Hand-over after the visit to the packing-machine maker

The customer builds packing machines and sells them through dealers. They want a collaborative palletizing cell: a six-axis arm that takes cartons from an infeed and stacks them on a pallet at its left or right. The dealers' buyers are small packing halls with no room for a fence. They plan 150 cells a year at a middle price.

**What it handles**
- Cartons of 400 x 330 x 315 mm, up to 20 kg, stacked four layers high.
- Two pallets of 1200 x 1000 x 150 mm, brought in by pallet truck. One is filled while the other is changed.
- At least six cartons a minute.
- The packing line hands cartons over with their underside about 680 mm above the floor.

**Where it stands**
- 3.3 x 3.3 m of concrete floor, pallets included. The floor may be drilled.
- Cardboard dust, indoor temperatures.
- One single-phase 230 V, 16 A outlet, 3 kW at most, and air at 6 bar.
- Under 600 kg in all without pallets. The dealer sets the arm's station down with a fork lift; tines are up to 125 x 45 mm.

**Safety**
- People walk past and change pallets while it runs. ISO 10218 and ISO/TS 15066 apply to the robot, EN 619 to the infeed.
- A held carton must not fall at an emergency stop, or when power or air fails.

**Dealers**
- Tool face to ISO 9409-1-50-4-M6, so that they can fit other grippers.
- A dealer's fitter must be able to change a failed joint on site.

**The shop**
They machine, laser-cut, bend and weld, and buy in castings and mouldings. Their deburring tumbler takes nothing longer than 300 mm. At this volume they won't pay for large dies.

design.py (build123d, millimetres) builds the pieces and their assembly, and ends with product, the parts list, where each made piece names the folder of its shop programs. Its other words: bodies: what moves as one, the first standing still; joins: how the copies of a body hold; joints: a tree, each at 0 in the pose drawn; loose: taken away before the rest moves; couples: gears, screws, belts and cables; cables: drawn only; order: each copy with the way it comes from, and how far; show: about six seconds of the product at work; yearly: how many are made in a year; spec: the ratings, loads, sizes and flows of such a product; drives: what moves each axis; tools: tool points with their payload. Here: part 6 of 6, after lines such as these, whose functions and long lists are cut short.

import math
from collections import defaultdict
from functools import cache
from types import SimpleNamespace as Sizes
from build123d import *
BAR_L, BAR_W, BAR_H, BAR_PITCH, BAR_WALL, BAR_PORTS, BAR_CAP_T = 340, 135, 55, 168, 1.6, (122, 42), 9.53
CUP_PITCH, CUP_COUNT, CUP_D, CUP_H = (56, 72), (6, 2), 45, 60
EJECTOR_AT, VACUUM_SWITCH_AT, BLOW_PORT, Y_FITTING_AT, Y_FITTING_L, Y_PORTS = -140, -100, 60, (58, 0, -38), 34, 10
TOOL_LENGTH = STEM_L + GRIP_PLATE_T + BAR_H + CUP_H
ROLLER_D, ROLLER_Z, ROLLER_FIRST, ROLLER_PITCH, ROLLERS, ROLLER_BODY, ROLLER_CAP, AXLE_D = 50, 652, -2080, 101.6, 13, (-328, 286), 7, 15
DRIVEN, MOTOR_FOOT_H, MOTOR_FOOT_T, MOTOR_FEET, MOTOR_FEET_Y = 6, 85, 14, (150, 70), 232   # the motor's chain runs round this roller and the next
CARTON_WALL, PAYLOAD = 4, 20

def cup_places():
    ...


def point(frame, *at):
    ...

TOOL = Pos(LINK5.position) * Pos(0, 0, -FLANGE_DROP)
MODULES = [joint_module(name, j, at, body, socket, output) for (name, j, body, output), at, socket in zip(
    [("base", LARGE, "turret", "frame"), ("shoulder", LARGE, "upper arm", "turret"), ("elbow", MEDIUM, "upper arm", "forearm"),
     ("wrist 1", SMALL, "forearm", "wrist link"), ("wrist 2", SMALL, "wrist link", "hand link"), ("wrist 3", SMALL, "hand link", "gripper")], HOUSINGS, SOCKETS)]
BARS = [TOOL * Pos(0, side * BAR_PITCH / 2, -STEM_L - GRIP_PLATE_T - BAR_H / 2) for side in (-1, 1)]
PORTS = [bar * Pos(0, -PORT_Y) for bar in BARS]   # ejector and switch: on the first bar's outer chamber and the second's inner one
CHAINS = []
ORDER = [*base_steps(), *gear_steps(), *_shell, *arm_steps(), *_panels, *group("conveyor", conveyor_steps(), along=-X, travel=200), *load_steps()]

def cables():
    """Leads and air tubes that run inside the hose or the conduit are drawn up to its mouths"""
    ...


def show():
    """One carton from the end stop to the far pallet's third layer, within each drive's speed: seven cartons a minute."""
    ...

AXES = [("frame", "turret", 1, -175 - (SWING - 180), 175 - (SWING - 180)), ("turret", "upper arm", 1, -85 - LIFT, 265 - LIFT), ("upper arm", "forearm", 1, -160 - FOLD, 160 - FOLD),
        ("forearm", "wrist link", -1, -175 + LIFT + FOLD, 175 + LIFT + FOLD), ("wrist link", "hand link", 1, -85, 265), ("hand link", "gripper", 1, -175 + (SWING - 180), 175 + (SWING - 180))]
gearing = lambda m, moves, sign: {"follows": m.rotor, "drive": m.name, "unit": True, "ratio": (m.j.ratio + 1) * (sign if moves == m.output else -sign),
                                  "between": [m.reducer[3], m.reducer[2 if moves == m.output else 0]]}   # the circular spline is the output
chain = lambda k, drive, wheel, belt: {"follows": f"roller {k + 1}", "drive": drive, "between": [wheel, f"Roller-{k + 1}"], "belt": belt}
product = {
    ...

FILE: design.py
    "couples": [*(gearing(m, moves, sign) for m, (_, moves, sign, _, _) in zip(MODULES, AXES)),
                *(chain(k, "conveyor", "Drive sprocket-1", CHAINS[DRIVEN]) for k in (DRIVEN, DRIVEN + 1)),
                *(chain(k, f"roller {k + 2}", f"Roller-{k + 2}", CHAINS[k]) for k in range(DRIVEN - 1, -1, -1)),
                *(chain(k, f"roller {k}", f"Roller-{k}", CHAINS[k - 1]) for k in range(DRIVEN + 2, ROLLERS))],
    # Rated is each reducer's limit for mean torque, which its motor gives for good; peak is the reducer's repeated peak. With the cups level and 20 kg over the pallet's
    # far corner, the shoulder holds 565 N m, the elbow 285 (305 on a fifth layer) and wrist 1 40. Over a cycle to that corner and back they bear 425, 220 and 30 in the cubic mean,
    # and 760, 360 and 72 at most; the base joint's bearing then takes 775 of its 849 N m of tilt. 24 cups at 0.5 bar of vacuum hold 1500 N.
    # Base and conveyor stand on rubber soles, and the base is anchored to the floor, so the pick place keeps its spot.
    "drives": [*({"joint": m.name, "by": [m.stator, m.magnets], "rated": m.j.rated, "peak": m.j.peak, "speed": m.j.speed, "brake": True} for m in MODULES),
               {"joint": "conveyor", "by": ["Gear motor-1", "Motor shaft-1"], "rated": 14, "peak": 28, "speed": 690},
               {"joint": "pusher", "by": ["Pusher cylinder-1", "Pusher yoke-1"], "rated": 105, "peak": 123, "speed": 200}],
    "tools": [{"on": "Gripper plate-1", "at": point(TOOL, 0, 0, -TOOL_LENGTH), "payload_kg": PAYLOAD}],

    # Mains, 230 V 16 A: cord, main switch, breaker; from there to the arm supply, the control supply and, through contactor 3, the inverter.
    # Motor bus, 48 V 62 A: arm supply, contactors 1 and 2 in series, controller (precharge, 40 A limit, 50 A fuse, dump resistor), and on from board to board.
    #   To J1, J2 and J3 it runs in two FEP cores of 6 mm2 on XT90 plugs (90 A peak); behind a 20 A fuse on J3's board, to J4, J5 and J6, in two of 1.5 mm2 on XT30 plugs.
    #   The work cycle draws 20 A at most, while one big joint at peak torque and full speed would ask for 58 A; at 40 A the controller slows the axes.
    # Logic rail, 48 V fused 2 A: battery unit, battery relay, controller, link cable. On each board it gives 5 V 0.35 A to the processor, CAN and, by their leads, both encoders.
    #   The relay's coil is on the 24 V supply, so with the main switch off nothing draws on the battery. The tool socket has only this rail and CAN.
    #   The CAN bus ends in 120 ohm in the controller and on J6's board, whose solder jumper alone is bridged.
    # Safe rail, 48 V fused 2 A: battery unit, safety relay, controller, link cable. On each board it feeds the gate drivers and, by its lead and a low-side switch, the brake coil.
    # The bridges of J1, J2 and J3 feed their motors (33 A rms rated, 47 A at peak) by three FEP leads of 8 AWG on a plug of 50 A a pole; the winding's thermistor has its own lead and plug.
    #   At the wrist one lead carries the phases and the thermistor.
    # 24 V 5 A from the control supply: controller, safety relay, battery relay, and through the terminal block the screen, fan, lamps, buttons, valves,
    #   the receiver's pressure switch and the pusher's end switches. The controller starts and stops the conveyor by the inverter's control cable.
    #   The carton sensor sees a carton from 80 before the end stop until it is lifted off; the rollers run on for 0.5 s, and then stand until the pusher is back.
    # Each emergency stop, on the console and on both rails at the pick place, opens both channels of the safety relay. The three contactors drop, the safe rail is cut (no torque, brakes shut),
    #   and the pusher's exhaust valve vents it. The reset button restarts only if the contactors' mirror contacts have shut.
    # While the release button is held, one contact bridges the battery relay and the other puts the battery on the safe rail, with the motor bus dead and the mains on or off.
    #   The brake of the joint that is pushed on opens, and its shorted motor lets it move at some 6 degrees a second.
    # The conduit takes the conveyor's motor cable, sensor leads and stop buttons' leads. The vacuum switches' leads run in the arm's hose.
    # Earth: from the cord to the earth terminals, which clamp on the rail of the gear plate; from there a wire to a stud on the pedestal, the shell, each panel and the conveyor.
    # Air at 6 bar: on the rear wall non-return valve, filter regulator, lockable shut-off and gauge; then receiver and valve block. Nothing lies between shut-off and receiver,
    #   so locking out dumps all stored air, and the gauge shows it. Through the hose one tube to each ejector and one for blow-off; through the conduit two to the pusher.
    #   The pusher's valve is fed through its sealed regulator: 123 N out and 94 N back, where a carton of 20 kg takes 80 N.
    # Only the blow-off valve, a 2/2 that is shut without power, lets a carton go. The ejectors' valves stay as they are in an emergency stop. If the supply fails, the pressure switch
    #   has the carton set down on the receiver's air (8 s). After that, or if an air tube bursts, each pair of rows keeps its vacuum behind its ejector's non-return valve and its blow-off check valve.
    #   If a link between the bars bursts, the other pair of rows holds the carton.
    "cables": cables(),
    "order": ORDER, "show": show(),
    "spec": {"grams": 470000, "volts": 230, "watts": 3000, "mates": [["Tool flange-1", "PCD 50"]],
             # The flow is the suction from a cup to the ejector's outlet; its 0.8 bar lie below the air's pressure
             "flows": [{"of": "air", "bar": 0.8, "bore": 4, "in": point(BARS[0] * cup_places()[0], 0, 0, CUP_H - 2), "out": point(PORTS[0], EJECTOR_AT - 23, 0, BAR_H / 2 + 44)}]},
}
